# Powered ankle-foot prosthesis, left foot

**Who and why**
- We run prosthetics clinics and build trial devices in our own workshop.
- People with a below-knee amputation tire early on passive feet, which give no push-off. We want a powered foot for supervised walking indoors and in the street.
- 12 a year.

**What it must do**
- Carry a wearer of 75 kg.
- Peak ankle torque 120 Nm; peak push-off power 250 W.
- Ankle speed 300 degrees/s at 20 Nm.
- Ankle travel of at least 10 degrees toes up and 20 degrees toes down.
- Follow a side slope of 4 degrees.
- Walk for 1.1 hours without a pause on one 22.2 V battery.
- If power fails, the ankle must resist and not swing free.

**Size and mass**
- Foot at most 290 mm long and 105 mm wide.
- At most 210 mm from the floor to the top of the leg connection, so that it suits long residual limbs.
- 2.0 kg without the battery.

**Must fit**
- A standard four-screw pyramid receiver on a 30 mm leg tube. Our side is the male pyramid: 17 mm across at the top, flanks at 15 degrees, on a dome of 25 mm radius.

**Strength and life**
- ISO 10328, level P4: 1230 N, repeated, on forefoot and heel.
- 2 million strides between overhauls.

**Environment and service**
- Rain splash and street grit. Worn without a cosmetic cover.
- Our technicians change wear parts with hand tools.

**Cost**
- A premium product. Function and mass come before price, but 12 a year must not carry costly tooling.

---

## What a stride asks of the ankle

The toe reaches 196 mm ahead of the ankle. I place the P4 load 165 mm ahead and 55 mm behind it. At the toe that is 1230 N x 0.165 m = 203 Nm, more than the 120 Nm asked of the drive, so a second load path must help. Build height decides where the drive lies.

## Where things can go

| Choice | Option | Outcome |
|---|---|---|
| Drive | Upright, above the ankle | Ball screw with its end journals 140, electronics housing 52, pyramid 12: 204 mm, which leaves 6 of 210 for ankle joint and sole |
| | Across the ankle | The 72 mm motor leaves 33 mm of 105 for reducer, bearings and walls |
| | **Lengthwise in the foot** | 189 mm high |
| Push-off | Motor alone | It must also supply the 75 Nm that a spring can return |
| | **Motor beside a heel spring** | The spring works only when the shank leans forward |
| Battery | In the housing | Even lying flat, a 42 mm thick pack takes 189 mm to 231 |
| | **On the leg tube** | Needs a lead and a tray |
| Sole and leaf | 7075 | Even 4 mm thick it sees about 200 MPa at the toe, and aluminium has no fatigue limit |
| | Carbon laminate | Lighter, but needs moulds for 12 a year |
| | **42CrMo4 at 45 HRC** | Cut, bent and milled; heavier |

## From motor to ankle

A 30 mm, 200 W brushless motor lies above a 12 x 3 ball screw. A belt of 14 to 24 teeth joins them. The nut moves a carriage, and two links pull 40 mm cranks on the shank bracket. Near upright the lever is 39.9 mm:

- Force: 120 Nm / 0.0399 m = 3.0 kN.
- Ratio: 2 pi x 39.9 / 3 x 24/14 = 143.
- Motor torque before losses: 120 / 143 = 0.84 Nm, or 126 N in the belt.
- Screw: 8.5 kN static against 3.3 kN at the spring's stop, a factor of 2.6.
- Link bushes: 1.5 kN / (6 x 6 mm) = 42 MPa, of 60 allowed dry.
- Ankle, with the strap slack: 3.0 kN from the drive and 1.2 kN from the leg combine to 3.2 kN, or 1.6 kN on each 6901 bearing. I take full-complement ones; their rating is to be confirmed.

The motor gives 11 Nm at the ankle for good in free air, while I estimate 24 Nm RMS for level walking. Its plate therefore lies flat on the frame's bulkhead with thermal paste, and the frame is its heat sink. A thermistor in the winding limits the current. But 24 Nm makes (24 / 11)² = 4.8 times the heat of 11 Nm, so the winding's temperature over 1.1 hours of walking isn't shown until it is measured.

Acetal shoes run on the edges of the frame's floor and keep the links' side load off the screw.

## Two springs share the work

**In series:** a 750 N/mm die spring sits between nut and carriage, so forefoot loads do not reach the screw rigidly. A rubber ring behind the nut plate takes the other direction. The die spring gives 750,000 x 0.0399² = 1190 Nm/rad. At 3.0 kN it is 4.0 mm short, 10.5 % of its free length, and a metal stop ends its stroke at 3.3 kN. It is stiff, so the motor does much of the push-off directly.

**In parallel:** an aramid strap runs from the shank to a curled heel leaf. It is slack in swing and tightens past upright. At 75 Nm the strap pulls 75 / 0.035 = 2.1 kN. That acts 62 mm from the frame's rear end, where the leaf is 62 x 5 mm: 130 Nm / 258 mm³ = 500 MPa. I allow 620 for what this simple sum leaves out. The steel should last about 750 MPa from zero to peak.

## A sole that bends under a frame that does not

At the leaf's nose the sole is 87 x 2.5 mm. It sees 1230 N x 38 mm = 47 Nm on 91 mm³, or about 515 MPa. It thins to 1.5 mm at toe and heel and thickens to 4 mm at its bolts.

The toe load enters the frame's 6 mm floor through the leaf. The floor's front end is rounded, and everything ahead of it is relieved by 2.5 degrees, so the thin cheeks and the cradle stay clear. Four M5 bolts hold sole and leaf; their heads stay 1.4 mm off the floor.

## Side slopes and the leg

A 10 mm pin runs fore and aft above the ankle, between rubber pads. Its bushes are 41.8 mm apart, so the toe load's 203 Nm, with half of its 1.2 kN, puts 5.5 kN on the front one. On a 4.4 mm arm that bends the pin with 24 Nm on 98 mm³, or about 250 MPa. Acetal blocks stop the roll at 5 degrees. The pyramid is pressed through the housing's crown from inside, so the receiver's screws clamp the crown against its flange.

## How the pieces are made

At 12 a year nothing is moulded.

| Pieces | Material | Process and what it asks |
|---|---|---|
| Frame, cradle, bracket, spring cage and cap, motor plate, heel fitting, side blocks, housing and base | 7075-T6 | Milled; inside corners need cutter radii |
| Sole, heel leaf | 42CrMo4, 45 HRC | Laser cut, bent, one face milled to taper, hardened |
| Links | 42CrMo4 | Milled |
| Axle caps; wing pins | 42CrMo4; 16MnCr5 | Turned, sockets broached |
| Roll pin; pyramid | Stainless 420 | Turned, hardened, ground; pyramid also milled |
| Spacers; roll bushes | Stainless 303; phosphor bronze | Turned |
| Nut plate | Phosphor bronze | Milled |
| Guide shoes, roll stops | Acetal | Milled |
| Belt guard, strap clip, rear panel, battery tray | PA12 | Printed |
| Strap; pads, bumper, travel stops, grommets | Fabric; rubber | Laser cut |

Motor, belt, pulleys, ball screw, die spring, bearings, link bushes, dowels, connectors and battery are bought.

## Boards and leads

Two boards stack in the housing. The drive board lies on a thermal pad, with the metal base as its heat sink. One taped bundle climbs the far side from the motor, through a clamp, to plugs that go in from outside through a window, which a grommet shuts. Of the cables' plugs, only the lid's must be seated before the housing is shut; it has a service loop. The battery plugs into the rear wall.

## Building and opening it

1. Load the carriage with spring, screw and nut, and slide it into the frame from the front.
2. Fit thrust bearing and motor plate from the rear, the motor from the front, then belt and guard from the rear.
3. Slide the cradle in, then bring in the bracket with its links. The axle caps locate the cradle; only then is it screwed down.
4. Bolt on leaf and sole, thread the strap, and build the housing on top. Before the housing is lowered, a thin bead of neutral-curing silicone goes on the top edge of its base. It stays off the base's flanks, whose friction carries the load, and is renewed whenever the housing has been off.

For service, the strap is slackened and four bolts free sole and leaf. That opens the way to belt, motor and thrust bearing.

## Check against the brief

- **Length, width, height:** met, 261 of 290, 91 of 105 and 189 of 210 mm.
- **Mass, 2.0 kg:** missed; about 2.3 kg estimated without battery. The steel sole and leaf are part of the cause. Do you accept 2.3 kg, or moulds for carbon ones, whose saving I have yet to work out?
- **120 Nm:** to be tested. It is eleven times the motor's lasting torque. At 25 degrees toes down the lever shrinks to 33 mm, and 3.0 kN gives only 99 Nm. That is no miss: a stride peaks with the toes about 10 degrees up and asks little so far down.
- **250 W:** to be tested. It overloads a 200 W motor wound for 48 V and run at 22.2 V.
- **300 degrees/s at 20 Nm:** to be tested; it needs 50 rpm x 143 = 7150 rpm at the motor. Whether a 48 V winding reaches that on 22.2 V must first be worked out from its data sheet.
- **Ankle travel:** met as drawn, 10.3 up (10 asked) and 24 down (20 asked) to first contact with the stops. The spare 0.3 degrees are 0.2 mm at the carriage, so the tolerances between cage cap and rear stop have to be added up. To spare the leaf (see P4) the rear stop's rubber is only 0.5 mm thick, so it gives 0.7 degrees at most and metal ends the travel at 11 up. Deep squats need more.
- **Side slope:** met, 5 degrees each way for a slope of 4.
- **1.1 hours:** to be tested; 22.2 V x 2.8 Ah x 0.8 / (22.2 V x 2 A) = 1.1 h.
- **Power failure:** to be tested. Shorting the winding damps the ankle but does not hold it still.
- **75 kg and P4:** to be tested. With the drive holding its 120 Nm, leaf and stop take the other 83 Nm. Without power the ankle goes to its stop. At 15 degrees the leaf would see an estimated 950 MPa, above its lasting limit. The cage cap's horns are therefore long enough to end the travel at 11 degrees, where the leaf sees 950 x 11 / 15 = 700 MPa; steep ramps lose those 4 degrees. That is only 7 % under the 750 it should last, and leaves 203 - 75 x 700 / 620 = 118 Nm, or 3.0 kN, to the stop and the cage cap. Half of that force, 4.5 mm from the cage's bar, bends the 5 mm cap with 6.7 Nm on 45 mm³, or about 150 MPa; at 3.5 mm it would be 300. P4 must be run without power too. On the heel it gives 1230 N x 0.055 m = 68 Nm toes down, where the strap is slack: the drive holds that through the rubber return ring, or without power the front stop does. Ring, stop, bumper and the sole's heel have yet to be worked out for it.
- **2 million strides:** to be tested; the screw is estimated at 5 million.
- **Receiver:** met, the pyramid is 17 mm across at the top, with flanks at 15 degrees, on a dome of 25 mm radius.
- **Splash and grit:** missed for now, to be tested once a cover is in. The housing's openings are sealed, and its joint with the base, which has no gasket, by the bead of silicone. Screw and ways lie open to grit, motor and encoder to splash. They need a cover, whose room has to be worked out.
- **Hand tools:** missed for the ankle and tip bearings, bushes and guide shoes, which need a press, and for the roll stops, which lie under the housing, whose roll pin is pressed in. Belt, strap and roll pads change with hand tools. May the others be changed on the press that builds the foot?
- **12 a year, premium cost:** no moulds; not costed.

The heel fitting passes the belt guard with an estimated 4 mm at 11 degrees of lean. That gap and the leaf's stress hold for a strap set just taut with the shank upright, so its setting is marked at the first pin.

The model that follows doesn't have the cover yet. Nobody should walk on the foot before the tests for P4 and power failure are passed, and it stays indoors until the cover is in, and cover and sealant have kept out splash and grit in their test.

design.py (build123d, millimetres) builds the pieces and their assembly, and ends with product, the parts list, where each made piece names the folder of its shop programs. Its other words: bodies: what moves as one, the first standing still; joins: how the copies of a body hold; joints: a tree, each at 0 in the pose drawn; holds_by: the pair that keeps a setting, or hand, or load; stops: copies that meet at the end of a range; loops: pins that close a linkage; couples: gears, screws, belts and cables; springs: their two ends; cables: drawn only; order: each copy with the way it comes from, and how far; show: about six seconds of the product at work; beside: lies by the product; slings: cloth or cord fast to two bodies; carries: the load of its use; yearly: how many are made in a year; spec: the ratings, loads, sizes and flows of such a product; drives: what moves each axis; tools: tool points with their payload; unit: two parts of one bought reducer or screw. Part 1 of 3:

FILE: design.py
"""Powered ankle-foot prosthesis, left: motor and ball screw in the foot, series spring, strap and heel leaf, passive roll."""

from collections import namedtuple
from math import acos, asin, atan2, cos, degrees, hypot, pi, radians, sin, sqrt, tan

from build123d import *


# The toe points to -x. Pieces of the foot and of the shank have their origin on the ankle axis.
ANKLE_Z = 66
FOOT_PITCH = 2  # the frame stands nose down
TOES_UP, TOES_DOWN, ROLL_RANGE = 10, 25, 5
PRESS = 0.02  # a pressed shaft is so much larger than its hole
RUNNING = 0.04  # and so much smaller where it turns
SEATED = 0.02  # an N7 seat is so much smaller than its bearing
KEY_CHIP_ROOM = 0.6  # under a broached socket

# Foot frame
FRAME_HALF, CHEEK = 31.5, 2.5
CHEEK_IN = FRAME_HALF - CHEEK
FRAME_BOTTOM, FLOOR_TOP, SHELF = -52, -46, -18
NOSE_X, NOSE_TOP, EAR_R = -123.5, -45, 11.7
SHELF_X = (-64, -27.5)
CHEEK_EDGE_R, CHEEK_CHAMFER, SEAM_DEPTH = 1.5, 0.6, 0.25
FLOOR_FRONT, WINDOW_HALF, WINDOW_NECK = -104.8, 11.8, -14  # the floor is open under the carriage
WAY_Y, WAY_T, WAY_END = (16, 19), 2, -26  # the opening's edges are the carriage's ways
FULCRUM_X, FULCRUM_R, FULCRUM_SWEEP = 9.2, 30, 8  # the leaf rolls on the floor's rear end
TOE_FULCRUM_X, TOE_FULCRUM_R, TOE_SWEEP = -102, 60, 2.5  # and on its front end, clear of the cheeks' tips and the cradle
BULKHEAD_X, BULKHEAD_HALF, BULKHEAD_TOP, ROOT_R = (-5.5, 5), 15.5, -23.5, 2
GUSSET_TOE, GUSSET_TOP, GUSSET_R = -17.5, -33, (12, 8.2)  # one each side of the ball nut ties the bulkhead to the floor
ACCESS_D, ACCESS_ANGLE = 6.2, 14.5  # with the crank at this angle its pin can be pressed out through the rear hole
CRADLE_SCREWS = ((-108.6, -48.5), (-60, -21.2))
SOLE_BOLT_X, SOLE_BOLT_Y = (-80, -69), 23

# Cradle
CRADLE_HALF = CHEEK_IN - 0.05
DOME_X, DOME_R, DOME_EDGE_R, DOME_FLARE, DOME_HALF, DOME_BLEND = -98, 20, 12, 30, 16, 3
DOME_WALL, ROOF_FRONT, ROOF_KNEE, ROOF = -105, -28.9, -88, -24.3
WAIST_X, DECK_END = -87.5, -67.5
RAIL_IN, RAIL_OUT, RAIL_FOOT, RAIL_END_R = 16, 20, -81.5, 7
AXLE_PAD_IN, AXLE_PAD_X = 15.4, (-14, -6)  # the rail is thicker at the axle's thread
TAB_X = (-64.5, -54.5)
FIN_Y, FIN_FRONT, FIN_TOP, FIN_BLEND = (3.7, 6), (-85, -7.5), 5, 2
NOSE_HOLE = (-117.5, 20.3)  # two spare M3 holes in the flange

# Drive: 3 mm belt, 14 to 24 teeth, on a 12 x 3 ball screw
SCREW_Z, SCREW_D, LEAD = -38.5, 12, 3
BELT_PITCH, BELT_WIDTH, BELT_BACK, BELT_TEETH = 3, 9, 1.2, 40
MOTOR_TEETH, SCREW_TEETH = 14, 24
PULLEY_X = (12, 22)
MOTOR_Z = SCREW_Z + 31.1
MOTOR_D, MOTOR_FACE, MOTOR_SHAFT_D, MOTOR_PILOT_D, MOTOR_PCD = 30, BULKHEAD_X[1], 5, 13, 22
MOTOR_RING_X, ENCODER_X, ENCODER_D = (-58.5, -52), -67, 28
PLATE_T, PLATE_HALF, PLATE_BOTTOM, BELT_TAKE_UP = 6, 15.5, -51, 0.5
PLATE_SCREWS = [(y, SCREW_Z + z) for y in (-11.5, 11.5) for z in (-8.5, 8.5)]
THRUST = (6, 19, 12)  # bore, outside, width of the screw's bearing unit
THRUST_X, THRUST_NIP, THRUST_COLLAR = -4, 0.02, (10, 2)  # the screw is stepped down to the inner ring: diameter, length
TIP_BEARING = (5, 11, 5)  # 685
SCREW_X = (-110, DOME_WALL + 0.5, 30)  # tip, start of the thread, rear end

# Carriage and links
SPRING_D, SPRING_BORE, SPRING_FITTED, SPRING_TRAVEL = 24.5, 13.5, 37.5, 3.9  # 38 free, for the 25 bore and 12.5 rod of ISO 10243; the stop keeps it short of its greatest stroke
NUT_PLATE_T, NUT_D, NUT_LENGTH, NUT_THREAD, NUT_CHAMFER = 7, 22, 17, 20, 0.8
RETURN_T, CAP_T, CAP_END, CAP_HORN, CAP_EAR = 3, 5, -13.2, (12.9, 8.5), (4.5, 12.9)  # a horn's outer corner, an ear's root
CAGE_NOSE, CAGE_FRONT, SPRING_SEAT, SKIRT_END = -87, -83, -79, -39
NUT_X = SPRING_SEAT + SPRING_FITTED
NUT_STOP, CAGE_END = NUT_X - SPRING_TRAVEL, NUT_X + NUT_PLATE_T + RETURN_T
NOSE_R, NOSE_CONE, CAGE_CORNER_R, CAGE_BORE, CAGE_GAP = 10, 1.5, 7, 25.4, 8
CAGE_Z, CAGE_TOP_HALF, BAR_Y, BAR_HALF = (-13, 10.5), 14.5, (13, 18.6), 5.5
WING_Y, WING_FRONT, WING_SLOT = 28, 12.5, (25.4, 6.3)
SHOE, SHOE_X, SHOE_IN, SHOE_PLAY = (30, 6), -57, 14.5, 0.1
SHOE_Z = FLOOR_TOP - WAY_T / 2 - SCREW_Z
CRANK, CRANK_ANGLE, CRANK_R = 40, 5, 5.5  # ahead of straight down, in the frame
LINK, LINK_Y, LINK_WAIST, LINK_PIN_D, LINK_BUSH_D = 51.5, (19, 25), 2.25, 6, 8  # 1.5 kN a link is 42 MPa on its bushes
LINK_PIN_R = LINK_PIN_D / 2 - 0.005
LINK_SLOT = (LINK_Y[0] - 0.1, LINK_Y[1] + 0.1)
CRANK_IN_FOOT, CRANK_IN_SHANK, CRANK_AT_ACCESS = [(-CRANK * sin(radians(a)), -CRANK * cos(radians(a))) for a in (CRANK_ANGLE, CRANK_ANGLE - FOOT_PITCH, ACCESS_ANGLE)]
LINK_SLOPE = degrees(asin((CRANK_IN_FOOT[1] - SCREW_Z) / LINK))
WING_X = CRANK_IN_FOOT[0] - LINK * cos(radians(LINK_SLOPE))
STOP_FRONT, STOP_REAR = (16, 22, 2, 6, 12.8), (26, 17, 0.5, 1, 14)  # 90 Shore A; they meet the carriage at 24.3 degrees down and 10.3 up, and metal ends the travel at 11 up

# Shank bracket
BRACKET_X, BRACKET_HALF, BRACKET_EDGE = (-28.3, 21), 28, 0.8
LEG_IN, LEG_TOP, SLOT_HALF, SLOT_TOP, DECK = 20.5, 16.5, 11, 35, 37.5
CLEVIS_IN, CLEVIS_RAMP, CLEVIS_LEAD_IN = 16, (-29, -23), 1.2  # the legs are thicker at the crank
WALL_X, WALL_ROOT_R, REAR_SHOULDER, REAR_INSET = (-20, 13.5), 3.2, 50.5, 0.6
ROLL_Z, PEAK_R = 47.7, 10.5
STRAP_PINS, STRAP_PIN_D, STRAP_PIN_LENGTH = ((-23.5, 22.6), (-13, 22.6), (6.7, 24.2), (16.7, 29.6)), 6, 50
ANKLE_BEARING = (12, 24, 6)  # 6901
CAP_D, CAP_HEAD, CAP_KEY = 20, 3, 4
AXLE_D, CAP_THREAD, CAP_PITCH, SPACER_D, SIDE_PLAY = 10, 8, 0.75, 15, 0.05
CLAMP_AT, HARNESS_D = (18, 30), 7

# Roll joint
ROLL_PIN_D, ROLL_HEAD, ROLL_BUSH_D, ROLL_FLANGE, ROLL_BUSH_LENGTH = 10, (11, 2.5), 12, (16.5, 1), 8.6
LUG_X, LUG_HALF, LUG_BOTTOM = (-16, 12.3), 14.5, 39.5
LUG_NOSE = (BRACKET_X[0] + ROLL_BUSH_LENGTH + 0.1, 7.5, 40.5)  # reaches the front bush: x, half width, underside
PAD_X, PAD_T, PAD_SQUEEZE = (-16.5, 11), 10, 0.6
BLOCK_X, BLOCK_HALF, BLOCK_T, BLOCK_BOSS_D = -2, (15, 7.5), 3.5, 8
STOP_Y, STOP_TOP = (12, BRACKET_HALF - REAR_INSET), 56.8

# Top housing and pyramid
HOUSING_X, HOUSING, HOUSING_R, HOUSING_EDGE_R = 1.2, (57.4, 48), 9, 2
HOUSING_Z, CEILING = (59, 104.2), 99.5
SKIRT, LEDGE = 2.4, 1.2
WALL = SKIRT + LEDGE
CROWN_R, CROWN_FLAT_R, CROWN_TOP, CROWN_BLEND = 25, 12, 111.3, 10
BASE_TOP, RIM_SCREW_Z, RIM_SCREW_X, RIM_SCREW_Y = 69.5, 65, 9.6, 7
SHOULDER_D, SHOULDER, SHOULDER_THREAD, SKIRT_HOLE_D = 6, 4, 8, 6.3
PYRAMID_AF, PYRAMID_D, PYRAMID_HEIGHT, PYRAMID_FLANK = 17, 19.7, 12, 15  # male pyramid for a four-screw receiver
COLLAR, PYRAMID_HOLE = (22.4, 1.2), 7
FLANGE, FLANGE_RECESS, FLANGE_PCD, FLANGE_ROOT_R, PYRAMID_HOLLOW = (38, 3.5), 1.5, 29, 0.8, (12, 10.5)  # under the crown
PANEL, PANEL_Z, GASKET_T, GASKET_SQUEEZE = (30, 15, 2.3), 94, 1, 0.3

# Electronics
BOARD, BOARD_R, BOARD_T, CONTROL_T, BOARD_HOLE = (49, 39), 5, 1.6, 1, (20.5, 15.5)
POST, SPACER_H = (5.5, 1.5), 5.5
DRIVE_BOARD_Z = BASE_TOP + POST[1]
CONTROL_BOARD_Z = DRIVE_BOARD_Z + BOARD_T + SPACER_H
THERMAL_PAD, THERMAL_AT, PAD_RECESS = (17, 20, 2, 3.5), (-0.5, -8), 0.5
PIN_POCKETS, PIN_POCKET_DEPTH, PIN_OUT = (((-8.6, 6.6), (13, 6.6)), ((11.4, 5), (6.6, 11)), ((-20.7, 0), (6.6, 9))), 1.3, 1.5  # under the drive board: middle, size
PARTS_RECESS = ((-7, 11), (19, 15.4))
# Keyed plugs: the socket's mouth on its board and the way it faces; its width, height and length; how far the plug stands out
Connector, PLUG_INSET = namedtuple("Connector", "at way size plug"), 0.1
PHASES = Connector((-8.6, BOARD[1] / 2, BOARD_T + 2.6), (0, 1, 0), (11.9, 5.2, 13.1), 6.5)  # MR30
SUPPLY = Connector((BOARD[0] / 2, 5, BOARD_T + 2.6), (1, 0, 0), (10.2, 5.2, 13.1), 9)  # XT30
SIGNALS = Connector((-8, 18.7, CONTROL_T + 1.5), (0, 1, 0), (17, 3, 4.3), 2)  # JST SH, 15 poles
LID = Connector((17, 0, CONTROL_T + 1.5), (1, 0, 0), (14, 3, 4.3), 2)  # JST SH, 12 poles
STACK = Connector((-21, 0, -4.4), (0, 0, -1), (8, 3.2, 4.4), SPACER_H - 4.4)  # 2 x 6 at 1.27
# The harness and the supply are plugged in from outside, through windows in the far and the rear wall: middle, size
HARNESS_WINDOW = ((HOUSING_X + SIGNALS.at[0], 77.5), (20, 12.6))
SUPPLY_WINDOW = ((SUPPLY.at[1], DRIVE_BOARD_Z + SUPPLY.at[2]), (13, 8))
WINDOW_R, GROMMET_T, GROMMET_SQUEEZE, SLIT = 1.6, 2, 0.2, 0.2
PHASE_D, SIGNAL_D, SENSOR_D, SUPPLY_D, LID_LEAD_D = 1.9, 2.4, 1.2, 2.2, 1  # the leads under the tape
SIGNAL_LEADS = ((4, SIGNAL_D), (-1.5, SENSOR_D), (-5, SENSOR_D))  # so far beside their plug's middle
SOUND_HOLES, SOUND_HOLE_D, SOUND_HOLE_Z, MEMBRANE = (-11.5, -8), 2.5, 81.5, (9.5, 6, 0.25, 2.5)  # in the rear wall, beside the buzzer

# The pack is worn on the leg tube, above the pyramid; off the leg it stands beside the foot
PACK, PACK_R, PACK_AT, PACK_TURN = (42, 60, 76), 8, (52, 88), 58  # six 18650 cells, upright in two rows
TRAY_WALL, TRAY_PLAY, TRAY_LEAD_IN, TRAY_SILL, TRAY_BACK = 2, 0.3, 0.6, 14, (3, 11)  # its back is so thick under the tube, and beside it
TUBE_D, TRAY_FLANK = 30, 35  # the saddle fits the standard 30 mm prosthetic leg tube
PACK_STRAP, PACK_STRAP_Z = (20, 2), (20, 52)  # width and thickness; their lower edges

# Heel leaf, fitting, strap and sole
LEAF_FRONT, LEAF_HALF, LEAF_TIP_HALF, LEAF_CORNER_R = -126.5, 31, 25, 6
LEAF_T = (3, 5, 4)
LEAF_TAPER = ((-65, LEAF_T[0]), (-58, 2), (10, LEAF_T[1]))  # x, thickness: it bends evenly
CURL_X, CURL_R, CURL_T, LEAF_LEG, LEAF_LEAN = 26, 23, 4.5, 26.7, 24
LEAF_TIP = (CURL_X + CURL_R * cos(radians(LEAF_LEAN)) - LEAF_LEG * sin(radians(LEAF_LEAN)),
            FRAME_BOTTOM + CURL_R * (1 + sin(radians(LEAF_LEAN))) + LEAF_LEG * cos(radians(LEAF_LEAN)))
LEAF_WINDOW = ((-107, 0), (30, 44, 6))  # ahead of the bolts
LIP, LIP_LENGTH, SADDLE, SADDLE_LEAD_IN = (3, 1.5), 14, LEAF_T[2] + 0.15, 0.4
HORN, HORN_R, HORN_IN, HORN_CONE, HORN_PIN_LENGTH = (3.6, 6), 4.6, 16, 2, 45
TIP_SCREWS, TIP_SCREW_DROP = (-20, -10, 0, 10, 20), 10.5
PLY_T, PLY_GAP, STRAP_HALF, LOOP_HALF, LOOP_FLARE = 0.75, 0.04, 10, 15.5, (4.5, 10)
STRAP_T = 2 * PLY_T + PLY_GAP
CLIP, CLIP_DEPTH, STRAP_TAIL = (17.5, 24.5, 5), 12, (-66.5, 10.2)
SOLE_ROOT_T, SOLE_ARCH_T, SOLE_TIP_T = 4, 2.5, 1.5
SOLE_KNEES, SOLE_BEND_R = (-164, -127, -60, 32), 20  # where it leaves the floor, meets the leaf, leaves it, and lands
SOLE_ROOT_X, SOLE_ARCH_X, SOLE_ENDS = -101, -54, (-197, 66)  # where its full thickness begins, where the arch's does, and the ends of its section
SOLE_WINDOW, SOLE_WINDOW_R = ((-89, 17), (-64, 17), (-43, 24), (-22, 20), (18, 0)), 4  # x, half width: under the leaf
SOLE_OUTLINE = ((-195.5, 8), (-187.5, -20), (-162, -38.5), (-131, -46), (-93, -38.5), (-52, -32), (-14, -29.5), (28, -31), (54, -25),
                (65, 0), (54, 25), (26, 30.5), (-14, 29), (-55, 30.5), (-95, 34.5), (-122, 40), (-148, 45), (-180, 36.5))
BUMPER, BUMPER_X = (12, 36, 8), 26  # 90 Shore A; it bears on the leaf

COARSE = {2: 0.4, 2.5: 0.45, 3: 0.5, 4: 0.7, 5: 0.8, 6: 1}
SIDES = (-1, 1)
UP, DOWN, AFT, FORE = (0, 0, 1), (0, 0, -1), (1, 0, 0), (-1, 0, 0)
ON_FLOOR = (Align.CENTER, Align.CENTER, Align.MIN)
TIP_PLACE = Pos(LEAF_TIP[0], 0, LEAF_TIP[1]) * Rot(0, -LEAF_LEAN, 0)
FOOT = Pos(0, 0, ANKLE_Z) * Rot(0, -FOOT_PITCH, 0)
SHANK = Pos(0, 0, ANKLE_Z)
F_AFT, F_UP = [(Rot(0, -FOOT_PITCH, 0) * Pos(*way)).position for way in (AFT, UP)]


# ---------------------------------------------------------------- sketches and holes

def outline(plane, *corners):
    """A polygon of corners (u, v) or (u, v, radius)."""
    with BuildSketch(plane) as sketch:
        Polygon(*[c[:2] for c in corners], align=None)
        for u, v, r in (c for c in corners if len(c) == 3):
            fillet(sketch.vertices().sort_by_distance((u, v, 0))[0], r)
    return sketch.sketch


def both_sides(*corners):
    """The corners, and back along their mirror image in the first axis."""
    return [*corners, *[(c[0], -c[1], *c[2:]) for c in corners[::-1]]]


def side_plane(y):
    """Sketch in (x, z) at this y; it extrudes toward -y."""
    return Plane.XZ.offset(-y)


def tangent(point, centre, r, side):
    """Where a line from the point touches the circle."""
    du, dv = point[0] - centre[0], point[1] - centre[1]
    angle = atan2(dv, du) + side * acos(r / hypot(du, dv))
    return centre[0] + r * cos(angle), centre[1] + r * sin(angle)


def turned(*profile):
    """A body of revolution about z through (r, z)."""
    with BuildPart() as part:
        revolve(outline(Plane.XZ, *profile), Axis.Z)
    return part.part


def ring(outside, bore, height, edge=0):
    with BuildPart() as part:
        Cylinder(outside / 2, height, align=ON_FLOOR)
        Hole(bore / 2)
        if edge:
            chamfer([e for e in part.edges().filter_by(GeomType.CIRCLE) if e.radius > bore / 2 + edge], edge)
    return part.part


def rounded(plane, at, size):
    """A rectangle of (length, width, radius) about a point."""
    with BuildSketch(plane) as sketch:
        with Locations(at):
            RectangleRounded(*size)
    return sketch.sketch


def along(at, way):
    """The place that stands a piece's z axis at a point, along a direction."""
    return Location(Plane(at, z_dir=way))


Bore = namedtuple("Bore", "at way d depth blind fit sink thread pitch threaded", defaults=(False, False, 0, 0, 0, 0))


def tapped(at, way, d, length, blind=True, pitch=None):
    pitch = pitch or COARSE[d]
    return Bore(at, way, round(d - pitch + 0.01, 1), length + 2.5 * pitch * blind, blind, thread=d, pitch=pitch, threaded=length)


def cut_bores(bores):
    """Drills the holes in the piece that is being built."""
    for b in bores:
        r, mouth = b.d / 2, max(b.thread, b.d) / 2
        start = [(b.sink / 2, 0), (mouth, b.sink / 2 - mouth)] if b.sink else [(mouth, 0)]
        thread = [(mouth, b.threaded)] + [(r, b.threaded)] * b.blind if b.thread else []
        end = [(r, b.depth), (0, b.depth + r / tan(radians(70)))] if b.blind else [(r, b.depth)] * (not b.thread) + [(0, b.depth)]
        add(along(b.at, b.way) * turned((0, 0), *start, *thread, *end), mode=Mode.SUBTRACT)


def wrap(*wheels):
    """The straight runs of a band round wheels (u, v, r); r > 0 keeps the wheel on its left."""
    runs = []
    for (u0, v0, r0), (u1, v1, r1) in zip(wheels, wheels[1:]):
        heading = atan2(v1 - v0, u1 - u0) - asin((r1 - r0) / hypot(u1 - u0, v1 - v0))
        runs.append([(u + r * sin(heading), v - r * cos(heading)) for u, v, r in ((u0, v0, r0), (u1, v1, r1))] + [heading])
    return runs


def band(wheels, thickness):
    """The side view of a band whose middle runs round the wheels."""
    runs = wrap(*wheels)
    with BuildSketch(Plane.XZ) as sketch:
        with BuildLine():
            rims = []
            for shift in (-thickness / 2, thickness / 2):
                rim = [[(u - shift * sin(h), v + shift * cos(h)) for u, v in (a, b)] for a, b, h in runs]
                for run in rim:
                    Line(*run)
                for before, after, (_, _, h) in zip(rim, rim[1:], runs):
                    TangentArc(before[1], after[0], tangent=(cos(h), sin(h)))
                rims.append(rim)
            Line(rims[0][0][0], rims[1][0][0])
            Line(rims[0][-1][1], rims[1][-1][1])
        make_face()
    return sketch.sketch


# ---------------------------------------------------------------- foot

CHEEK_BORES = [Bore((0, -FRAME_HALF, 0), (0, 1, 0), AXLE_D, 2 * FRAME_HALF, fit=True, sink=AXLE_D + 0.6)] + [bore for s in SIDES for bore in (
    *[Bore((x, s * FRAME_HALF, z), (0, -s, 0), 3.2, CHEEK) for x, z in CRADLE_SCREWS],
    *[Bore((x, s * FRAME_HALF, z), (0, -s, 0), ACCESS_D, CHEEK, sink=ACCESS_D + 0.8) for x, z in ((WING_X, SCREW_Z), CRANK_AT_ACCESS)])]
SOLE_BOLTS = [(x, s * SOLE_BOLT_Y) for x in SOLE_BOLT_X for s in SIDES]
FLOOR_BORES = [tapped((x, y, FRAME_BOTTOM), UP, 5, FLOOR_TOP - FRAME_BOTTOM, False) for x, y in SOLE_BOLTS]
BULKHEAD_BORES = [tapped((BULKHEAD_X[1], y, z), FORE, 3, 8) for y, z in PLATE_SCREWS]
THRUST_SHOULDER_D, PLATE_GAP_R = 14, 2.6
PLATE_GAP_HALF = PLATE_HALF + PLATE_GAP_R + 0.1


def cheek_side(plane):
    shelf_end = (SHELF_X[1], SHELF)
    with BuildSketch(plane) as sketch:
        add(outline(Plane.XY, (NOSE_X, FRAME_BOTTOM - 1), (EAR_R, FRAME_BOTTOM - 1), (EAR_R, 0), tangent(shelf_end, (0, 0), EAR_R, -1),
                    (*shelf_end, 3.2), (SHELF_X[0], SHELF, 2), (NOSE_X, NOSE_TOP)))
        Circle(EAR_R)
    return sketch.sketch


def fulcrum_cut(plane):
    """What is taken off the floor's rear end, so that the leaf bends over no edge."""
    run = 4
    return outline(plane, (FULCRUM_X - run, FRAME_BOTTOM - 1), (FULCRUM_X - run, FRAME_BOTTOM), (FULCRUM_X, FRAME_BOTTOM, FULCRUM_R),
                   (FULCRUM_X + run, FRAME_BOTTOM + run * tan(radians(FULCRUM_SWEEP))), (FULCRUM_X + run, FRAME_BOTTOM - 1))


def toe_cut(plane):
    """What is taken off under the nose, so that the toe's load goes into the floor."""
    rear, front = TOE_FULCRUM_X + 4, NOSE_X - 2
    return outline(plane, (rear, FRAME_BOTTOM - 1), (rear, FRAME_BOTTOM), (TOE_FULCRUM_X, FRAME_BOTTOM, TOE_FULCRUM_R),
                   (front, FRAME_BOTTOM + (TOE_FULCRUM_X - front) * tan(radians(TOE_SWEEP))), (front, FRAME_BOTTOM - 1))


def bulkhead_side(plane):
    front, rear = BULKHEAD_X
    return outline(plane, (WAY_END, FLOOR_TOP - 1), (WAY_END, FLOOR_TOP), (GUSSET_TOE, FLOOR_TOP, GUSSET_R[0]), (front, GUSSET_TOP, GUSSET_R[1]),
                   (front, BULKHEAD_TOP), (rear, BULKHEAD_TOP), (rear, FLOOR_TOP - 1))


def make_foot_frame():
    """The screw's thrust stresses the gussets with 100 MPa in a step, and 170 at the full 3 kN."""
    with BuildPart() as part:
        extrude(cheek_side(Plane.XZ), FRAME_HALF, both=True)
        chamfer([e for face in part.faces().filter_by(Plane.XZ) for e in face.edges()], CHEEK_CHAMFER)
        # Section: a channel with a seam along each cheek
        section = both_sides((FLOOR_TOP, CHEEK_IN, ROOT_R), (EAR_R + 1, CHEEK_IN), (EAR_R + 1, FRAME_HALF), (FLOOR_TOP + SEAM_DEPTH, FRAME_HALF),
                             (FLOOR_TOP, FRAME_HALF - SEAM_DEPTH), (FLOOR_TOP - SEAM_DEPTH, FRAME_HALF), (FRAME_BOTTOM, FRAME_HALF, CHEEK_EDGE_R))
        extrude(outline(Plane.YZ.offset(NOSE_X - 1), *[(y, z, *r) for z, y, *r in section]), EAR_R - NOSE_X + 2, dir=AFT, mode=Mode.INTERSECT)
        for relief in (fulcrum_cut, toe_cut):
            extrude(relief(Plane.XZ), FRAME_HALF + 1, both=True, mode=Mode.SUBTRACT)
        # Thrust bulkhead with its gussets and a round root
        with BuildPart():
            extrude(bulkhead_side(Plane.XZ), CHEEK_IN, both=True)
            flanks = both_sides((FLOOR_TOP - 1, CHEEK_IN - ROOT_R), (FLOOR_TOP, CHEEK_IN - ROOT_R), (FLOOR_TOP, BULKHEAD_HALF, ROOT_R), (BULKHEAD_TOP, BULKHEAD_HALF))
            extrude(outline(Plane.YZ, *[(y, z, *r) for z, y, *r in flanks]), -WAY_END, both=True, mode=Mode.INTERSECT)
        # Openings in the floor for the cradle's nose, the carriage and the belt; the carriage's edges are thinned from below to its ways
        floor, depth = Plane.XY.offset(FRAME_BOTTOM), BULKHEAD_TOP - FRAME_BOTTOM
        extrude(outline(floor, *both_sides((NOSE_X - 1, CHEEK_IN), (FLOOR_FRONT, CHEEK_IN, 2.7), (FLOOR_FRONT, WAY_Y[0], 1), (WAY_END, WAY_Y[0], 6), (WINDOW_NECK, WINDOW_HALF, 6),
                                           (BULKHEAD_X[0], WINDOW_HALF, 3.2))), depth, dir=UP, mode=Mode.SUBTRACT)
        extrude(outline(floor, *both_sides((NOSE_X, WAY_Y[1]), (WAY_END, WAY_Y[1], 3.2))), FLOOR_TOP - WAY_T - FRAME_BOTTOM, dir=UP, mode=Mode.SUBTRACT)
        extrude(outline(floor, *both_sides((BULKHEAD_X[1], PLATE_GAP_HALF, PLATE_GAP_R), (EAR_R + 1, PLATE_GAP_HALF))), depth, dir=UP, mode=Mode.SUBTRACT)
        # Seat of the thrust bearing, H7
        cut_bores([Bore((BULKHEAD_X[1], 0, SCREW_Z), FORE, THRUST[1], BULKHEAD_X[1] - THRUST_X, sink=THRUST[1] + 0.6),
                   Bore((BULKHEAD_X[1], 0, SCREW_Z), FORE, THRUST_SHOULDER_D, BULKHEAD_X[1] - BULKHEAD_X[0])])
        cut_bores(CHEEK_BORES + FLOOR_BORES + BULKHEAD_BORES)
    return part.part


CRADLE_BORES = [bore for s in SIDES for bore in (
    tapped((0, s * RAIL_OUT, 0), (0, -s, 0), CAP_THREAD, RAIL_OUT - AXLE_PAD_IN, False, CAP_PITCH),
    *[tapped((x, s * CRADLE_HALF, z), (0, -s, 0), 3, 6.5) for x, z in CRADLE_SCREWS],
    tapped((NOSE_HOLE[0], s * NOSE_HOLE[1], FRAME_BOTTOM), UP, 3, NOSE_TOP - FRAME_BOTTOM, False))]
TIP_SEAT = Bore((DOME_WALL, 0, SCREW_Z), FORE, TIP_BEARING[1] - SEATED / 2, TIP_BEARING[2] + 1.5, blind=True, fit=True, sink=TIP_BEARING[1] + 0.5)


def dome_plan(plane):
    """A round nose whose sides spread toward the rails."""
    flare = radians(DOME_FLARE)
    apex = DOME_X - DOME_R / sin(flare)
    half = (TAB_X[1] - apex) * tan(flare)
    return outline(plane, (apex, 0, DOME_R), (TAB_X[1], -half), (TAB_X[1], half))


def make_cradle():
    base, top = Plane.XY.offset(FRAME_BOTTOM), SHELF - FRAME_BOTTOM
    with BuildPart() as part:
        # Dome and deck
        extrude(dome_plan(base), top)
        fillet(part.edges().group_by(Axis.Z)[-1].sort_by(Axis.X)[:3], DOME_EDGE_R)
        extrude(outline(base, *both_sides((NOSE_X, DOME_HALF), (WAIST_X, DOME_HALF, 5.5), (RAIL_FOOT, RAIL_OUT), (TAB_X[0], RAIL_OUT, 5.4), (TAB_X[0], CRADLE_HALF),
                                          (TAB_X[1], CRADLE_HALF), (TAB_X[1], RAIL_IN), (DECK_END, RAIL_IN, 3.2))), top, mode=Mode.INTERSECT)
        # Nose flange, blended into the dome
        extrude(outline(base, *both_sides((NOSE_X, CRADLE_HALF), (DOME_WALL, CRADLE_HALF, 2.8))), NOSE_TOP - FRAME_BOTTOM)
        with BuildPart():
            skirt = lambda r: [(r + DOME_BLEND + 1, FRAME_BOTTOM), (r + DOME_BLEND + 1, NOSE_TOP), (r, NOSE_TOP, DOME_BLEND), (r, NOSE_TOP + DOME_BLEND + 1)]
            add(Pos(DOME_X, 0, 0) * turned((0, FRAME_BOTTOM), *skirt(DOME_R), (0, NOSE_TOP + DOME_BLEND + 1)))
            extrude(outline(Plane.YZ.offset(NOSE_X), *skirt(DOME_HALF), *[(-y, *z) for y, *z in skirt(DOME_HALF)[::-1]]), DOME_WALL - NOSE_X, mode=Mode.INTERSECT)
        # Window over the screw
        extrude(outline(Plane.XZ, (DOME_WALL, FRAME_BOTTOM - 1), (DOME_WALL, ROOF_FRONT, 3.2), (ROOF_KNEE, ROOF, 6), (0, ROOF), (0, FRAME_BOTTOM - 1)),
                FRAME_HALF, both=True, mode=Mode.SUBTRACT)
        # Rails up to the ankle axis, and the fins that guard the encoder
        for s in SIDES:
            with BuildPart():
                with BuildSketch(side_plane(s * (AXLE_PAD_IN + RAIL_OUT) / 2)):
                    Polygon((RAIL_FOOT, SHELF), (TAB_X[1], SHELF), tangent((TAB_X[1], SHELF), (0, 0), RAIL_END_R, 1),
                            tangent((RAIL_FOOT, SHELF), (0, 0), RAIL_END_R, -1), align=None)
                    Circle(RAIL_END_R)
                extrude(amount=(RAIL_OUT - AXLE_PAD_IN) / 2, both=True)
                inside = both_sides((RAIL_FOOT, RAIL_IN), (AXLE_PAD_X[0], RAIL_IN, 10), (AXLE_PAD_X[1], AXLE_PAD_IN))
                extrude(outline(Plane.XY, *inside), -SHELF, both=True, mode=Mode.SUBTRACT)
            with BuildPart():
                extrude(outline(Plane.XZ, (FIN_FRONT[0], SHELF), (DECK_END, SHELF), (DECK_END, FIN_TOP + 1, 1.2), (*FIN_FRONT, 1.5)), RAIL_IN, both=True)
                flank = lambda y, out: [(s * (y + 2 * out), SHELF - 1), (s * (y + 2 * out), SHELF), (s * y, SHELF, FIN_BLEND), (s * y, FIN_TOP + 2)]
                extrude(outline(Plane.YZ, *flank(FIN_Y[0], -FIN_BLEND), *flank(FIN_Y[1], FIN_BLEND)[::-1]), -NOSE_X, dir=FORE, mode=Mode.INTERSECT)
        extrude(toe_cut(Plane.XZ), FRAME_HALF, both=True, mode=Mode.SUBTRACT)
        cut_bores(CRADLE_BORES + [TIP_SEAT])
    return part.part


MOTOR_HOLES = [(MOTOR_PCD / 2 * cos(radians(a)), MOTOR_Z + MOTOR_PCD / 2 * sin(radians(a))) for a in range(30, 360, 60)]
MOTOR_SCREWS = MOTOR_HOLES[::2]  # those that a key reaches past the belt
PLATE_BACK, HEAD_SEAT = MOTOR_FACE + PLATE_T, (6, 3.2)
GUARD_SCREWS = [(s * 3.6, SCREW_Z + 15.5) for s in SIDES]
KEY_WAY = 3.4  # down to the motor pulley's set screw
PLATE_SEAT_X = THRUST_X + THRUST[2] - THRUST_NIP
PLATE_BORES = [Bore((PLATE_BACK, y, z), FORE, 3.4, PLATE_T) for y, z in PLATE_SCREWS] + [tapped((PLATE_BACK, y, z), FORE, 2.5, PLATE_T, False) for y, z in GUARD_SCREWS]


def make_motor_plate():
    """Holds the motor in slots that tension the belt, and nips the thrust bearing's outer ring. It lies flat on motor and bulkhead, with thermal paste
    on both, so the frame is the motor's heat sink"""
    front, back = Plane.YZ.offset(MOTOR_FACE), Plane.YZ.offset(PLATE_BACK)
    with BuildPart() as part:
        top = MOTOR_Z + PLATE_HALF
        corners = both_sides((PLATE_BOTTOM, PLATE_HALF, 2), (BULKHEAD_TOP, PLATE_HALF), (top, AXLE_PAD_IN - 1, 12))
        extrude(outline(front, *[(y, z, *r) for z, y, *r in corners]), PLATE_T)
        with BuildSketch(front):
            for at, width in [((0, MOTOR_Z), MOTOR_PILOT_D + 0.2)] + [(at, 3.4) for at in MOTOR_SCREWS]:
                with Locations(at):
                    SlotCenterToCenter(2 * BELT_TAKE_UP, width, rotation=90)
            with Locations((0, SCREW_Z)):
                Circle(THRUST_SHOULDER_D / 2)
        extrude(amount=PLATE_T, mode=Mode.SUBTRACT)
        with BuildSketch(back):
            with Locations(*MOTOR_SCREWS):
                SlotCenterToCenter(2 * BELT_TAKE_UP, HEAD_SEAT[0], rotation=90)
            with Locations(*PLATE_SCREWS):
                Circle(HEAD_SEAT[0] / 2)
            with Locations((0, top)):
                Rectangle(KEY_WAY, 2 * PLATE_HALF)
        extrude(amount=-HEAD_SEAT[1], mode=Mode.SUBTRACT)
        cut_bores(PLATE_BORES + [Bore((MOTOR_FACE, 0, SCREW_Z), AFT, THRUST[1], PLATE_SEAT_X - MOTOR_FACE, sink=THRUST[1] + 0.6)])
    return part.part


def pulley_r(teeth):
    """Radius over the teeth of a 3 mm GT pulley."""
    return teeth * BELT_PITCH / (2 * pi) - 0.38


def round_pulleys(gap):
    """The outline at a gap from both pulleys; its origin is on the screw's axis, and its x points down."""
    big, small = (0, 0, pulley_r(SCREW_TEETH) + gap), (SCREW_Z - MOTOR_Z, 0, pulley_r(MOTOR_TEETH) + gap)
    (a, b, _), (c, d, _) = wrap(big, small, big)
    with BuildSketch() as sketch:
        Polygon(a, b, c, d, align=None)
        for u, v, r in (big, small):
            with Locations((u, v)):
                Circle(r)
    return sketch.sketch


GUARD_GAP, GUARD_WALL, GUARD_DEPTH, GUARD_POST, GUARD_FOOT = 3, 1.2, 13.8, 6.4, -49.5
NUT_ROOM = (13.5, SCREW_X[2] + 0.6 - PLATE_BACK)
GUARD_SEAT, GUARD_EDGE_R = 13, 2.4


def make_belt_guard():
    """Rounded at the motor and open at its foot, where the heel leaf and its fitting come near as it bends"""
    holes = [(SCREW_Z - z, y) for y, z in GUARD_SCREWS]
    with BuildPart() as part:
        extrude(round_pulleys(GUARD_GAP + GUARD_WALL), GUARD_DEPTH)
        fillet(part.edges().group_by(Axis.Z)[-1], GUARD_EDGE_R)
        Cylinder(NUT_ROOM[0] / 2 + GUARD_WALL, NUT_ROOM[1] + GUARD_WALL, align=ON_FLOOR)
        fillet(part.edges().group_by(Axis.Z)[-1], 1)
        with BuildPart(mode=Mode.SUBTRACT) as room:
            extrude(round_pulleys(GUARD_GAP), GUARD_DEPTH - GUARD_WALL)
            fillet(room.edges().group_by(Axis.Z)[-1], GUARD_EDGE_R - GUARD_WALL)
        Cylinder(NUT_ROOM[0] / 2, NUT_ROOM[1], align=ON_FLOOR, mode=Mode.SUBTRACT)
        split(bisect_by=Plane.YZ.offset(SCREW_Z - GUARD_FOOT), keep=Keep.BOTTOM)
        with BuildSketch():
            with Locations((holes[0][0], 0)):
                SlotCenterToCenter(holes[1][1] - holes[0][1], GUARD_POST, rotation=90)
        extrude(amount=GUARD_DEPTH)
        with Locations(*[(*at, GUARD_DEPTH) for at in holes]):
            CounterBoreHole(2.9 / 2, 2.5, GUARD_DEPTH - GUARD_SEAT)
    return part.part


LEAF_UNDER = FRAME_BOTTOM - LEAF_T[0]
LEAF_BORES = [Bore((x, y, LEAF_UNDER), UP, 5.3, LEAF_T[0]) for x, y in SOLE_BOLTS]
TIP_BORES = [Bore(tuple((TIP_PLACE * Pos(LEAF_T[2], y, -TIP_SCREW_DROP)).position), (-cos(radians(LEAF_LEAN)), 0, -sin(radians(LEAF_LEAN))), 3.2, LEAF_T[2])
             for y in TIP_SCREWS]
LEAF_NARROWS = (-39, -12)  # heights between which it narrows to the tip


def leaf_rear_view(plane):
    corners = both_sides((FRAME_BOTTOM - 10, LEAF_HALF), (LEAF_NARROWS[0], LEAF_HALF, 20), (LEAF_NARROWS[1], LEAF_TIP_HALF, 20), (LEAF_TIP[1] + 4, LEAF_TIP_HALF))
    return outline(plane, *[(y, z, *r) for z, y, *r in corners])


def leaf_side(plane):
    """The inner face is that of the bent plate; the outer one is milled."""
    lean, (x0, t0) = radians(LEAF_LEAN), LEAF_TAPER[-1]
    outer_tip, rise = (LEAF_TIP[0] + LEAF_T[2] * cos(lean), LEAF_TIP[1] + LEAF_T[2] * sin(lean)), (t0 - CURL_T) / (CURL_X - x0)

    def heel(tip, z0, slope):
        """Where the leg's face from the tip meets the face that passes x0 at z0."""
        x = (tip[1] + tip[0] / tan(lean) - z0 + slope * x0) / (slope + 1 / tan(lean))
        return x, z0 + slope * (x - x0)

    return outline(plane, (LEAF_FRONT, FRAME_BOTTOM), (LEAF_FRONT, LEAF_UNDER), *[(x, FRAME_BOTTOM - t, 30) for x, t in LEAF_TAPER],
                   (*heel(outer_tip, FRAME_BOTTOM - t0, rise), CURL_R + CURL_T), outer_tip, LEAF_TIP, (*heel(LEAF_TIP, FRAME_BOTTOM, 0), CURL_R))


def make_heel_leaf():
    """The parallel spring, 440 Nm/rad, which bends over the frame's rear end: 75 Nm and 620 MPa in a step, where it lasts 750; 700 at the
    11 degree stop, and it yields at 1300. Its nose backs the sole."""
    with BuildPart() as part:
        extrude(leaf_side(Plane.XZ), LEAF_HALF + 1, both=True)
        extrude(leaf_rear_view(Plane.YZ), -LEAF_FRONT + 1, both=True, mode=Mode.INTERSECT)
        fillet(part.edges().filter_by(Axis.Z).group_by(Axis.X)[0], LEAF_CORNER_R)
        extrude(rounded(Plane.XY.offset(FRAME_BOTTOM), *LEAF_WINDOW), LEAF_T[1], dir=DOWN, mode=Mode.SUBTRACT)
        cut_bores(LEAF_BORES + TIP_BORES)
    return part.part


FITTING_BACK, HORN_FLOOR = SADDLE + LIP[1], 1.8
FITTING_BORES = [bore for y in TIP_SCREWS for bore in (Bore((FITTING_BACK, y, -TIP_SCREW_DROP), FORE, 3.2, LIP[1]),
                                                       tapped((-LIP[0], y, -TIP_SCREW_DROP), AFT, 3, LIP[0], False))]
HORN_BORE = Bore((HORN[0], LEAF_TIP_HALF, HORN[1]), (0, -1, 0), STRAP_PIN_D - PRESS, LEAF_TIP_HALF + HORN_PIN_LENGTH / 2 + 0.7, blind=True, fit=True, sink=STRAP_PIN_D + 0.6)


def round_horn(plane, *corners):
    """The horn's circle, run out to the first and the last of the corners."""
    with BuildSketch(plane) as sketch:
        Polygon(*corners, tangent(corners[-1], HORN, HORN_R, 1), tangent(corners[0], HORN, HORN_R, -1), align=None)
        with Locations(HORN):
            Circle(HORN_R)
    return sketch.sketch


def horn_cone(plane):
    """The outline along which the horns' ends are coned; it leaves the piece at the horns' foot."""
    return round_horn(plane, (HORN[0] - LIP_LENGTH, -LIP_LENGTH / 4), (HORN[0] - LIP_LENGTH, -2 * LIP_LENGTH), (HORN[0] + LIP_LENGTH, -2 * LIP_LENGTH), (HORN[0] + LIP_LENGTH, -LIP_LENGTH / 4))


def make_heel_fitting():
    """A saddle over the leaf's tip, with two horns for the strap's pin. Its origin is the tip's front edge."""
    with BuildPart() as part:
        extrude(horn_cone(Plane.XZ), LEAF_TIP_HALF, both=True)
        chamfer([e for face in part.faces().filter_by(Plane.XZ) for e in face.edges()], HORN_CONE)
        extrude(round_horn(Plane.XZ, (-LIP[0], 0), (-LIP[0], -LIP_LENGTH), (FITTING_BACK, -LIP_LENGTH), (FITTING_BACK, 0)), LEAF_TIP_HALF, both=True, mode=Mode.INTERSECT)
        mouth = SADDLE_LEAD_IN - LIP_LENGTH
        extrude(outline(Plane.XZ, (0, 0), (0, mouth), (-SADDLE_LEAD_IN, -LIP_LENGTH), (SADDLE + SADDLE_LEAD_IN, -LIP_LENGTH), (SADDLE, mouth), (SADDLE, 0)),
                LEAF_TIP_HALF, both=True, mode=Mode.SUBTRACT)
        with Locations((HORN[0], 0, HORN_FLOOR)):
            Box(4 * HORN_R, 2 * HORN_IN, 3 * HORN_R, align=ON_FLOOR, mode=Mode.SUBTRACT)
        cut_bores(FITTING_BORES + [HORN_BORE])
    return part.part


SOLE_UNDER = LEAF_UNDER - SOLE_ROOT_T
SOLE_BORES = [Bore(tuple((FOOT * Pos(x, y, SOLE_UNDER)).position), tuple(F_UP), 5.3, SOLE_ROOT_T) for x, y in SOLE_BOLTS]


def under_leaf(x, below=0):
    return x, ANKLE_Z + (LEAF_UNDER - below) / cos(radians(FOOT_PITCH)) + x * tan(radians(FOOT_PITCH))


SOLE_FACE = [(SOLE_ENDS[0], SOLE_TIP_T), (SOLE_KNEES[0], SOLE_TIP_T), under_leaf(SOLE_KNEES[1]), under_leaf(SOLE_KNEES[2]), (SOLE_KNEES[3], SOLE_ARCH_T), (SOLE_ENDS[1], SOLE_TIP_T)]
ARCH_SLOPE = (SOLE_FACE[3][1] - SOLE_ARCH_T) / (SOLE_KNEES[3] - SOLE_KNEES[2])


def on_arch(x, below=0):
    return x, SOLE_ARCH_T + (SOLE_KNEES[3] - x) * ARCH_SLOPE - below


def sole_side(plane):
    """The upper face is that of the bent plate; the lower one is milled, but for the bolts' seat."""
    lower = [(SOLE_ENDS[0], 0), (SOLE_KNEES[0], 0), under_leaf(SOLE_KNEES[1], SOLE_ARCH_T), under_leaf(SOLE_ROOT_X, SOLE_ROOT_T), under_leaf(SOLE_KNEES[2], SOLE_ROOT_T),
             on_arch(SOLE_ARCH_X, SOLE_ARCH_T), (SOLE_KNEES[3], 0), (SOLE_ENDS[1], 0)]
    blended = lambda face: [face[0], *[(*knee, SOLE_BEND_R) for knee in face[1:-1]], face[-1]]
    return outline(plane, *blended(lower), *blended(SOLE_FACE)[::-1])


def sole_plan():
    window = [(*corner, SOLE_WINDOW_R) for corner in SOLE_WINDOW]
    with BuildSketch() as sketch:
        with BuildLine():
            Spline(*SOLE_OUTLINE, periodic=True)
        make_face()
        add(outline(Plane.XY, window[-1], *both_sides(*window[-2::-1])), mode=Mode.SUBTRACT)
    return sketch.sketch


def make_sole():
    """Its origin lies on the floor under the ankle. It is tapered to bend evenly, and the toe's load goes through the leaf into the frame's floor;
    the cheeks' tips and the cradle stay clear."""
    with BuildPart() as part:
        extrude(sole_side(Plane.XZ), 2 * FRAME_HALF, both=True)
        extrude(sole_plan(), ANKLE_Z, both=True, mode=Mode.INTERSECT)
        cut_bores(SOLE_BORES)
    return part.part


def pad(length, width, thickness, radius, hole=0):
    with BuildPart() as part:
        with BuildSketch():
            RectangleRounded(length, width, radius)
            if hole:
                Circle(hole / 2, mode=Mode.SUBTRACT)
        extrude(amount=thickness)
    return part.part


def make_heel_bumper():
    return pad(*BUMPER, 3)


# ---------------------------------------------------------------- strap

def strap_path():
    """From the clip through the ladder lock of the four pins, round the heel fitting's pin, and back the same way: it has no seam."""
    inner, outer = STRAP_PIN_D / 2 + STRAP_T / 2, STRAP_PIN_D / 2 + 1.5 * STRAP_T + PLY_GAP
    one, two, three, four = STRAP_PINS
    horn = (Rot(0, -FOOT_PITCH, 0) * TIP_PLACE * Pos(HORN[0], 0, HORN[1])).position
    lock = [(*STRAP_TAIL, 0), (*one, -inner), (*two, -outer), (*three, -inner), (*two, inner), (*three, outer), (*four, -inner)]
    ply = (PLY_T + PLY_GAP) / 2
    return [*[(u, v, r - ply) for u, v, r in lock], (horn.X, horn.Z, -(STRAP_PIN_D + PLY_T) / 2), *[(u, v, -r - ply) for u, v, r in lock[::-1]]]


def loop_plane():
    """Lies in the strap's run to the heel fitting, with x along it from the last pin."""
    start, _, heading = wrap(*strap_path())[6]
    return Plane((start[0], 0, start[1]), x_dir=(cos(heading), 0, sin(heading)), z_dir=(-sin(heading), 0, cos(heading)))

def make_strap():
    """Urethane-coated aramid, doubled, and wider round the heel fitting's pin."""
    with BuildPart() as part:
        extrude(band(strap_path(), PLY_T), LOOP_HALF, both=True)
        extrude(outline(loop_plane(), *both_sides((-100, STRAP_HALF), (LOOP_FLARE[0], STRAP_HALF), (LOOP_FLARE[1], LOOP_HALF + 0.01), (40, LOOP_HALF + 0.01))),
                100, both=True, mode=Mode.INTERSECT)
    return part.part


def make_strap_clip():
    """The grip on the strap's two ends; its origin is the middle of its mouth."""
    length, width, height = CLIP
    with BuildPart() as part:
        with BuildSketch(Plane.XY.offset(-height / 2)):
            add(outline(Plane.XY, *both_sides((-length, width / 2 - 1, 4), (0, width / 2, 2))))
        extrude(amount=height)
        fillet(part.edges().group_by(Axis.Z)[0] + part.edges().group_by(Axis.Z)[-1], 1.5)
        # Thumb tab over the mouth, and the groove before it
        with BuildSketch(Plane.XY.offset(STRAP_T / 2 + 0.3)):
            with Locations((-1.5, 0)):
                Ellipse(4.5, width / 2 - 3)
        extrude(amount=height / 2 - STRAP_T / 2 - 0.3)
        with Locations((-4.5, 0, height / 2)):
            Box(1.6, STRAP_HALF * 2, 1.4, mode=Mode.SUBTRACT)
        Box(2 * CLIP_DEPTH, 2 * STRAP_HALF + 0.6, STRAP_T + 0.1, mode=Mode.SUBTRACT)
    return part.part


# ---------------------------------------------------------------- carriage

WING_THREAD, WING_PITCH, WING_PIN_SEAT = 5, 0.5, 10.9
WING_BORES = [bore for s in SIDES for bore in (
    Bore((WING_X, s * WING_Y, 0), (0, -s, 0), LINK_PIN_D, WING_PIN_SEAT - 0.1, blind=True, fit=True, sink=LINK_PIN_D + 0.4),
    tapped((WING_X, s * (WING_Y - WING_PIN_SEAT), 0), (0, -s, 0), WING_THREAD, WING_Y - WING_PIN_SEAT - CAGE_BORE / 2 + 0.4, False, WING_PITCH))]
CAP_SCREW_Y = sum(BAR_Y) / 2
BAR_BORES = [tapped((CAGE_END, s * CAP_SCREW_Y, 0), FORE, 3, 7.5) for s in SIDES]
NOSE_BORE = Bore((CAGE_NOSE, 0, 0), AFT, SCREW_D + 1, SPRING_SEAT - CAGE_NOSE)
WAY_GROOVE = (WAY_T + 1, WAY_Y[0] - 0.4)  # width, floor


def make_spring_cage():
    """The die spring lies in its bore, whose mouth stops the nut plate. Two shoes carry it on the frame's ways, and the links hang in its wings.
    Its x axis is the screw's."""
    low, front, slot_end = Plane.XY.offset(CAGE_Z[0]), WING_X - WING_FRONT, WING_X - WING_SLOT[1]
    with BuildPart() as part:
        extrude(outline(low, *both_sides((CAGE_FRONT, BAR_Y[1], CAGE_CORNER_R), (SKIRT_END, BAR_Y[1]))), BAR_HALF - CAGE_Z[0], dir=UP)
        extrude(outline(low, *both_sides((CAGE_FRONT, CAGE_TOP_HALF, CAGE_TOP_HALF - NOSE_R), (NUT_STOP, CAGE_TOP_HALF))), CAGE_Z[1] - CAGE_Z[0], dir=UP)
        extrude(outline(Plane.XY, *both_sides((SKIRT_END, BAR_Y[1]), (CAGE_END, BAR_Y[1]))), BAR_HALF, both=True)
        nose = SPRING_SEAT - CAGE_NOSE
        add(along((CAGE_NOSE, 0, 0), AFT) * turned((0, 0), (NOSE_R - NOSE_CONE, 0), (NOSE_R, NOSE_CONE), (NOSE_R, nose), (0, nose)))
        # Bore for the spring, open above and below, and the gap in which the nut plate slides
        with BuildSketch(Plane.YZ.offset(SPRING_SEAT)):
            Circle(CAGE_BORE / 2)
            Rectangle(2 * CAGE_GAP, 2 * CAGE_BORE)
        extrude(amount=CAGE_END - SPRING_SEAT, mode=Mode.SUBTRACT)
        extrude(outline(Plane.XY, *both_sides((NUT_STOP, BAR_Y[0]), (CAGE_END, BAR_Y[0]))), CAGE_BORE, both=True, mode=Mode.SUBTRACT)
        for s in SIDES:
            wing = ((front - 3, BAR_Y[1] - 1), (front - 3, BAR_Y[1]), (front, BAR_Y[1], 1.6), (front, WING_Y, 3), (WING_X + BAR_HALF, WING_Y), (WING_X + BAR_HALF, WING_SLOT[0] + 1),
                    (WING_X + BAR_HALF - 1.5, WING_SLOT[0]), (slot_end, WING_SLOT[0], 1.6), (slot_end, BAR_Y[1], 1.6), (WING_X, BAR_Y[1]), (WING_X, BAR_Y[1] - 1))
            extrude(outline(Plane.XY, *[(x, s * y, *r) for x, y, *r in wing]), BAR_HALF, both=True)
            # Groove for the way, and the shoe's pocket
            with BuildSketch(side_plane(s * WAY_GROOVE[1])):
                with Locations((SHOE_X, SHOE_Z)):
                    Rectangle(2 * SHOE[0], WAY_GROOVE[0])
            extrude(amount=BAR_HALF, dir=(0, s, 0), mode=Mode.SUBTRACT)
            with BuildSketch(side_plane(s * SHOE_IN)):
                with Locations((SHOE_X, SHOE_Z)):
                    SlotOverall(*SHOE)
            extrude(amount=BAR_Y[1] - SHOE_IN, dir=(0, s, 0), mode=Mode.SUBTRACT)
        cut_bores(WING_BORES + BAR_BORES + [NOSE_BORE])
    return part.part


SHOE_T, SHOE_FLOOR = BAR_Y[1] - SHOE_IN, WAY_Y[0] - SHOE_PLAY - SHOE_IN


def make_guide_shoe():
    """Straddles a way, and takes the links' side load (250 N at most, 2 MPa) and the nut's torque off the screw."""
    end, half = SHOE[0] / 2 + 0.5, (WAY_T + SHOE_PLAY) / 2
    with BuildPart() as part:
        with BuildSketch():
            SlotOverall(*[size + 2 * PRESS for size in SHOE])
        extrude(amount=SHOE_T)
        extrude(outline(Plane.XY.offset(SHOE_FLOOR), *both_sides((-end, half + 0.6), (2.5 - end, half), (end - 2.5, half), (end, half + 0.6))), SHOE_T, dir=UP, mode=Mode.SUBTRACT)
    return part.part


CAP_BORES = [Bore((0, s * CAP_SCREW_Y, CAP_T), DOWN, 3.2, CAP_T) for s in SIDES]
CAP_LENGTH, NUT_ROOM_D = CAP_END - CAGE_END, NUT_D + 0.6


def make_cage_cap():
    """Ties the cage's bars together behind the return ring; its horns pass above and below the nut, between the frame's gussets, and meet the rear stop."""
    (high, wide), (ear, root) = CAP_HORN, CAP_EAR
    with BuildPart() as part:
        extrude(outline(Plane.XY, *both_sides((-high, wide), (-ear, root, 3.2), (-ear, BAR_Y[1], 2), (ear, BAR_Y[1], 2), (ear, root, 3.2), (high, wide))), CAP_T, dir=UP)
        Box(2 * high, 2 * wide, CAP_LENGTH, align=ON_FLOOR)
        Hole(NUT_ROOM_D / 2)
        cut_bores(CAP_BORES)
    return part.part


NUT_PLATE = (2 * BAR_Y[0] - 0.3,) * 2


def make_nut_plate():
    """Takes the ball nut's threaded nose; its flats slide between the cage's bars."""
    return pad(*NUT_PLATE, NUT_PLATE_T, 6, NUT_THREAD)


def make_return_ring():
    return pad(*NUT_PLATE, RETURN_T, 6, NUT_D + 0.4)


def make_front_stop():
    return pad(*STOP_FRONT)


def make_rear_stop():
    return pad(*STOP_REAR)


LINK_T = LINK_Y[1] - LINK_Y[0]
LINK_BORES = [Bore((x, 0, LINK_T), DOWN, LINK_BUSH_D, LINK_T, fit=True, sink=LINK_BUSH_D + 0.4) for x in (0, LINK)]


def make_link():
    """Half of the drive's force passes its waist, either way; the far one carries the force gauge."""
    with BuildPart() as part:
        with BuildSketch():
            with Locations((0, 0), (LINK, 0)):
                Circle(CRANK_R)
            with Locations((LINK / 2, 0)):
                Rectangle(LINK, 2 * LINK_WAIST)
            fillet([v for v in vertices() if abs(abs(v.Y) - LINK_WAIST) < 0.01], 6)
        extrude(amount=LINK_T)
        cut_bores(LINK_BORES)
    return part.part


WING_PIN_LENGTH, WING_PIN_RELIEF, WING_PIN_KEY = WING_Y - CAGE_BORE / 2 - 0.1, (4.3, 1.1), (3, 2.5)
WING_PIN_PROFILE = [(0, 0), (LINK_PIN_R - 0.2, 0), (LINK_PIN_R, -0.2), (LINK_PIN_R, 0.8 - WING_PIN_SEAT), (LINK_PIN_R - 0.2, -WING_PIN_SEAT),
                    (WING_PIN_RELIEF[0] / 2, -WING_PIN_SEAT), (WING_PIN_RELIEF[0] / 2, -WING_PIN_SEAT - WING_PIN_RELIEF[1]), (WING_THREAD / 2, -WING_PIN_SEAT - WING_PIN_RELIEF[1]),
                    (WING_THREAD / 2, 0.3 - WING_PIN_LENGTH), (WING_THREAD / 2 - 0.3, -WING_PIN_LENGTH), (0, -WING_PIN_LENGTH)]


def keyed_stud(profile, key, depth):
    """A turned piece with a hexagon socket, broached into a drilled hole in its top."""
    top = profile[0][1]
    with BuildPart() as part:
        add(turned(*profile))
        cut_bores([Bore((0, 0, top), DOWN, key, depth + KEY_CHIP_ROOM, blind=True)])
        with BuildSketch(Plane.XY.offset(top)):
            RegularPolygon(key / 2, 6, major_radius=False)
        extrude(amount=-depth, mode=Mode.SUBTRACT)
    return part.part


def make_wing_pin():
    """Screws into the cage's bar through the front hole in the cheek."""
    return keyed_stud(WING_PIN_PROFILE, *WING_PIN_KEY)


# ---------------------------------------------------------------- shank

STOP_SCREW = ((WALL_X[1] + BRACKET_X[1]) / 2, sum(STOP_Y) / 2)
BEARING_SHOULDER_D = 21
BRACKET_BORES = [bore for s in SIDES for bore in (
    Bore((CRANK_IN_SHANK[0], s * BRACKET_HALF, CRANK_IN_SHANK[1]), (0, -s, 0), LINK_PIN_D - PRESS, BRACKET_HALF - CLEVIS_IN, fit=True, sink=LINK_PIN_D + 0.6),
    tapped((STOP_SCREW[0], s * STOP_SCREW[1], REAR_SHOULDER), DOWN, 3, 6))]
STRAP_BORES = [Bore((x, -BRACKET_HALF, z), (0, 1, 0), STRAP_PIN_D - PRESS, 2 * BRACKET_HALF, fit=True, sink=STRAP_PIN_D + 0.6) for x, z in STRAP_PINS]
ROLL_BORES = [Bore((BRACKET_X[0], 0, ROLL_Z), AFT, ROLL_BUSH_D, BRACKET_X[1] - BRACKET_X[0], fit=True, sink=ROLL_BUSH_D + 0.6)]
LEAD_BORE = Bore((-6, BRACKET_HALF, LEG_TOP - 2), (0, -1, 0), 2.5, BRACKET_HALF - LEG_IN + 2.5)  # the angle sensor's three crimp contacts pass singly, and then snap into the signal plug
CLAMP_BORE = tapped((BRACKET_X[0], *CLAMP_AT), AFT, 4, 7)
CLEVIS_TOP = CRANK_IN_SHANK[1] + 8
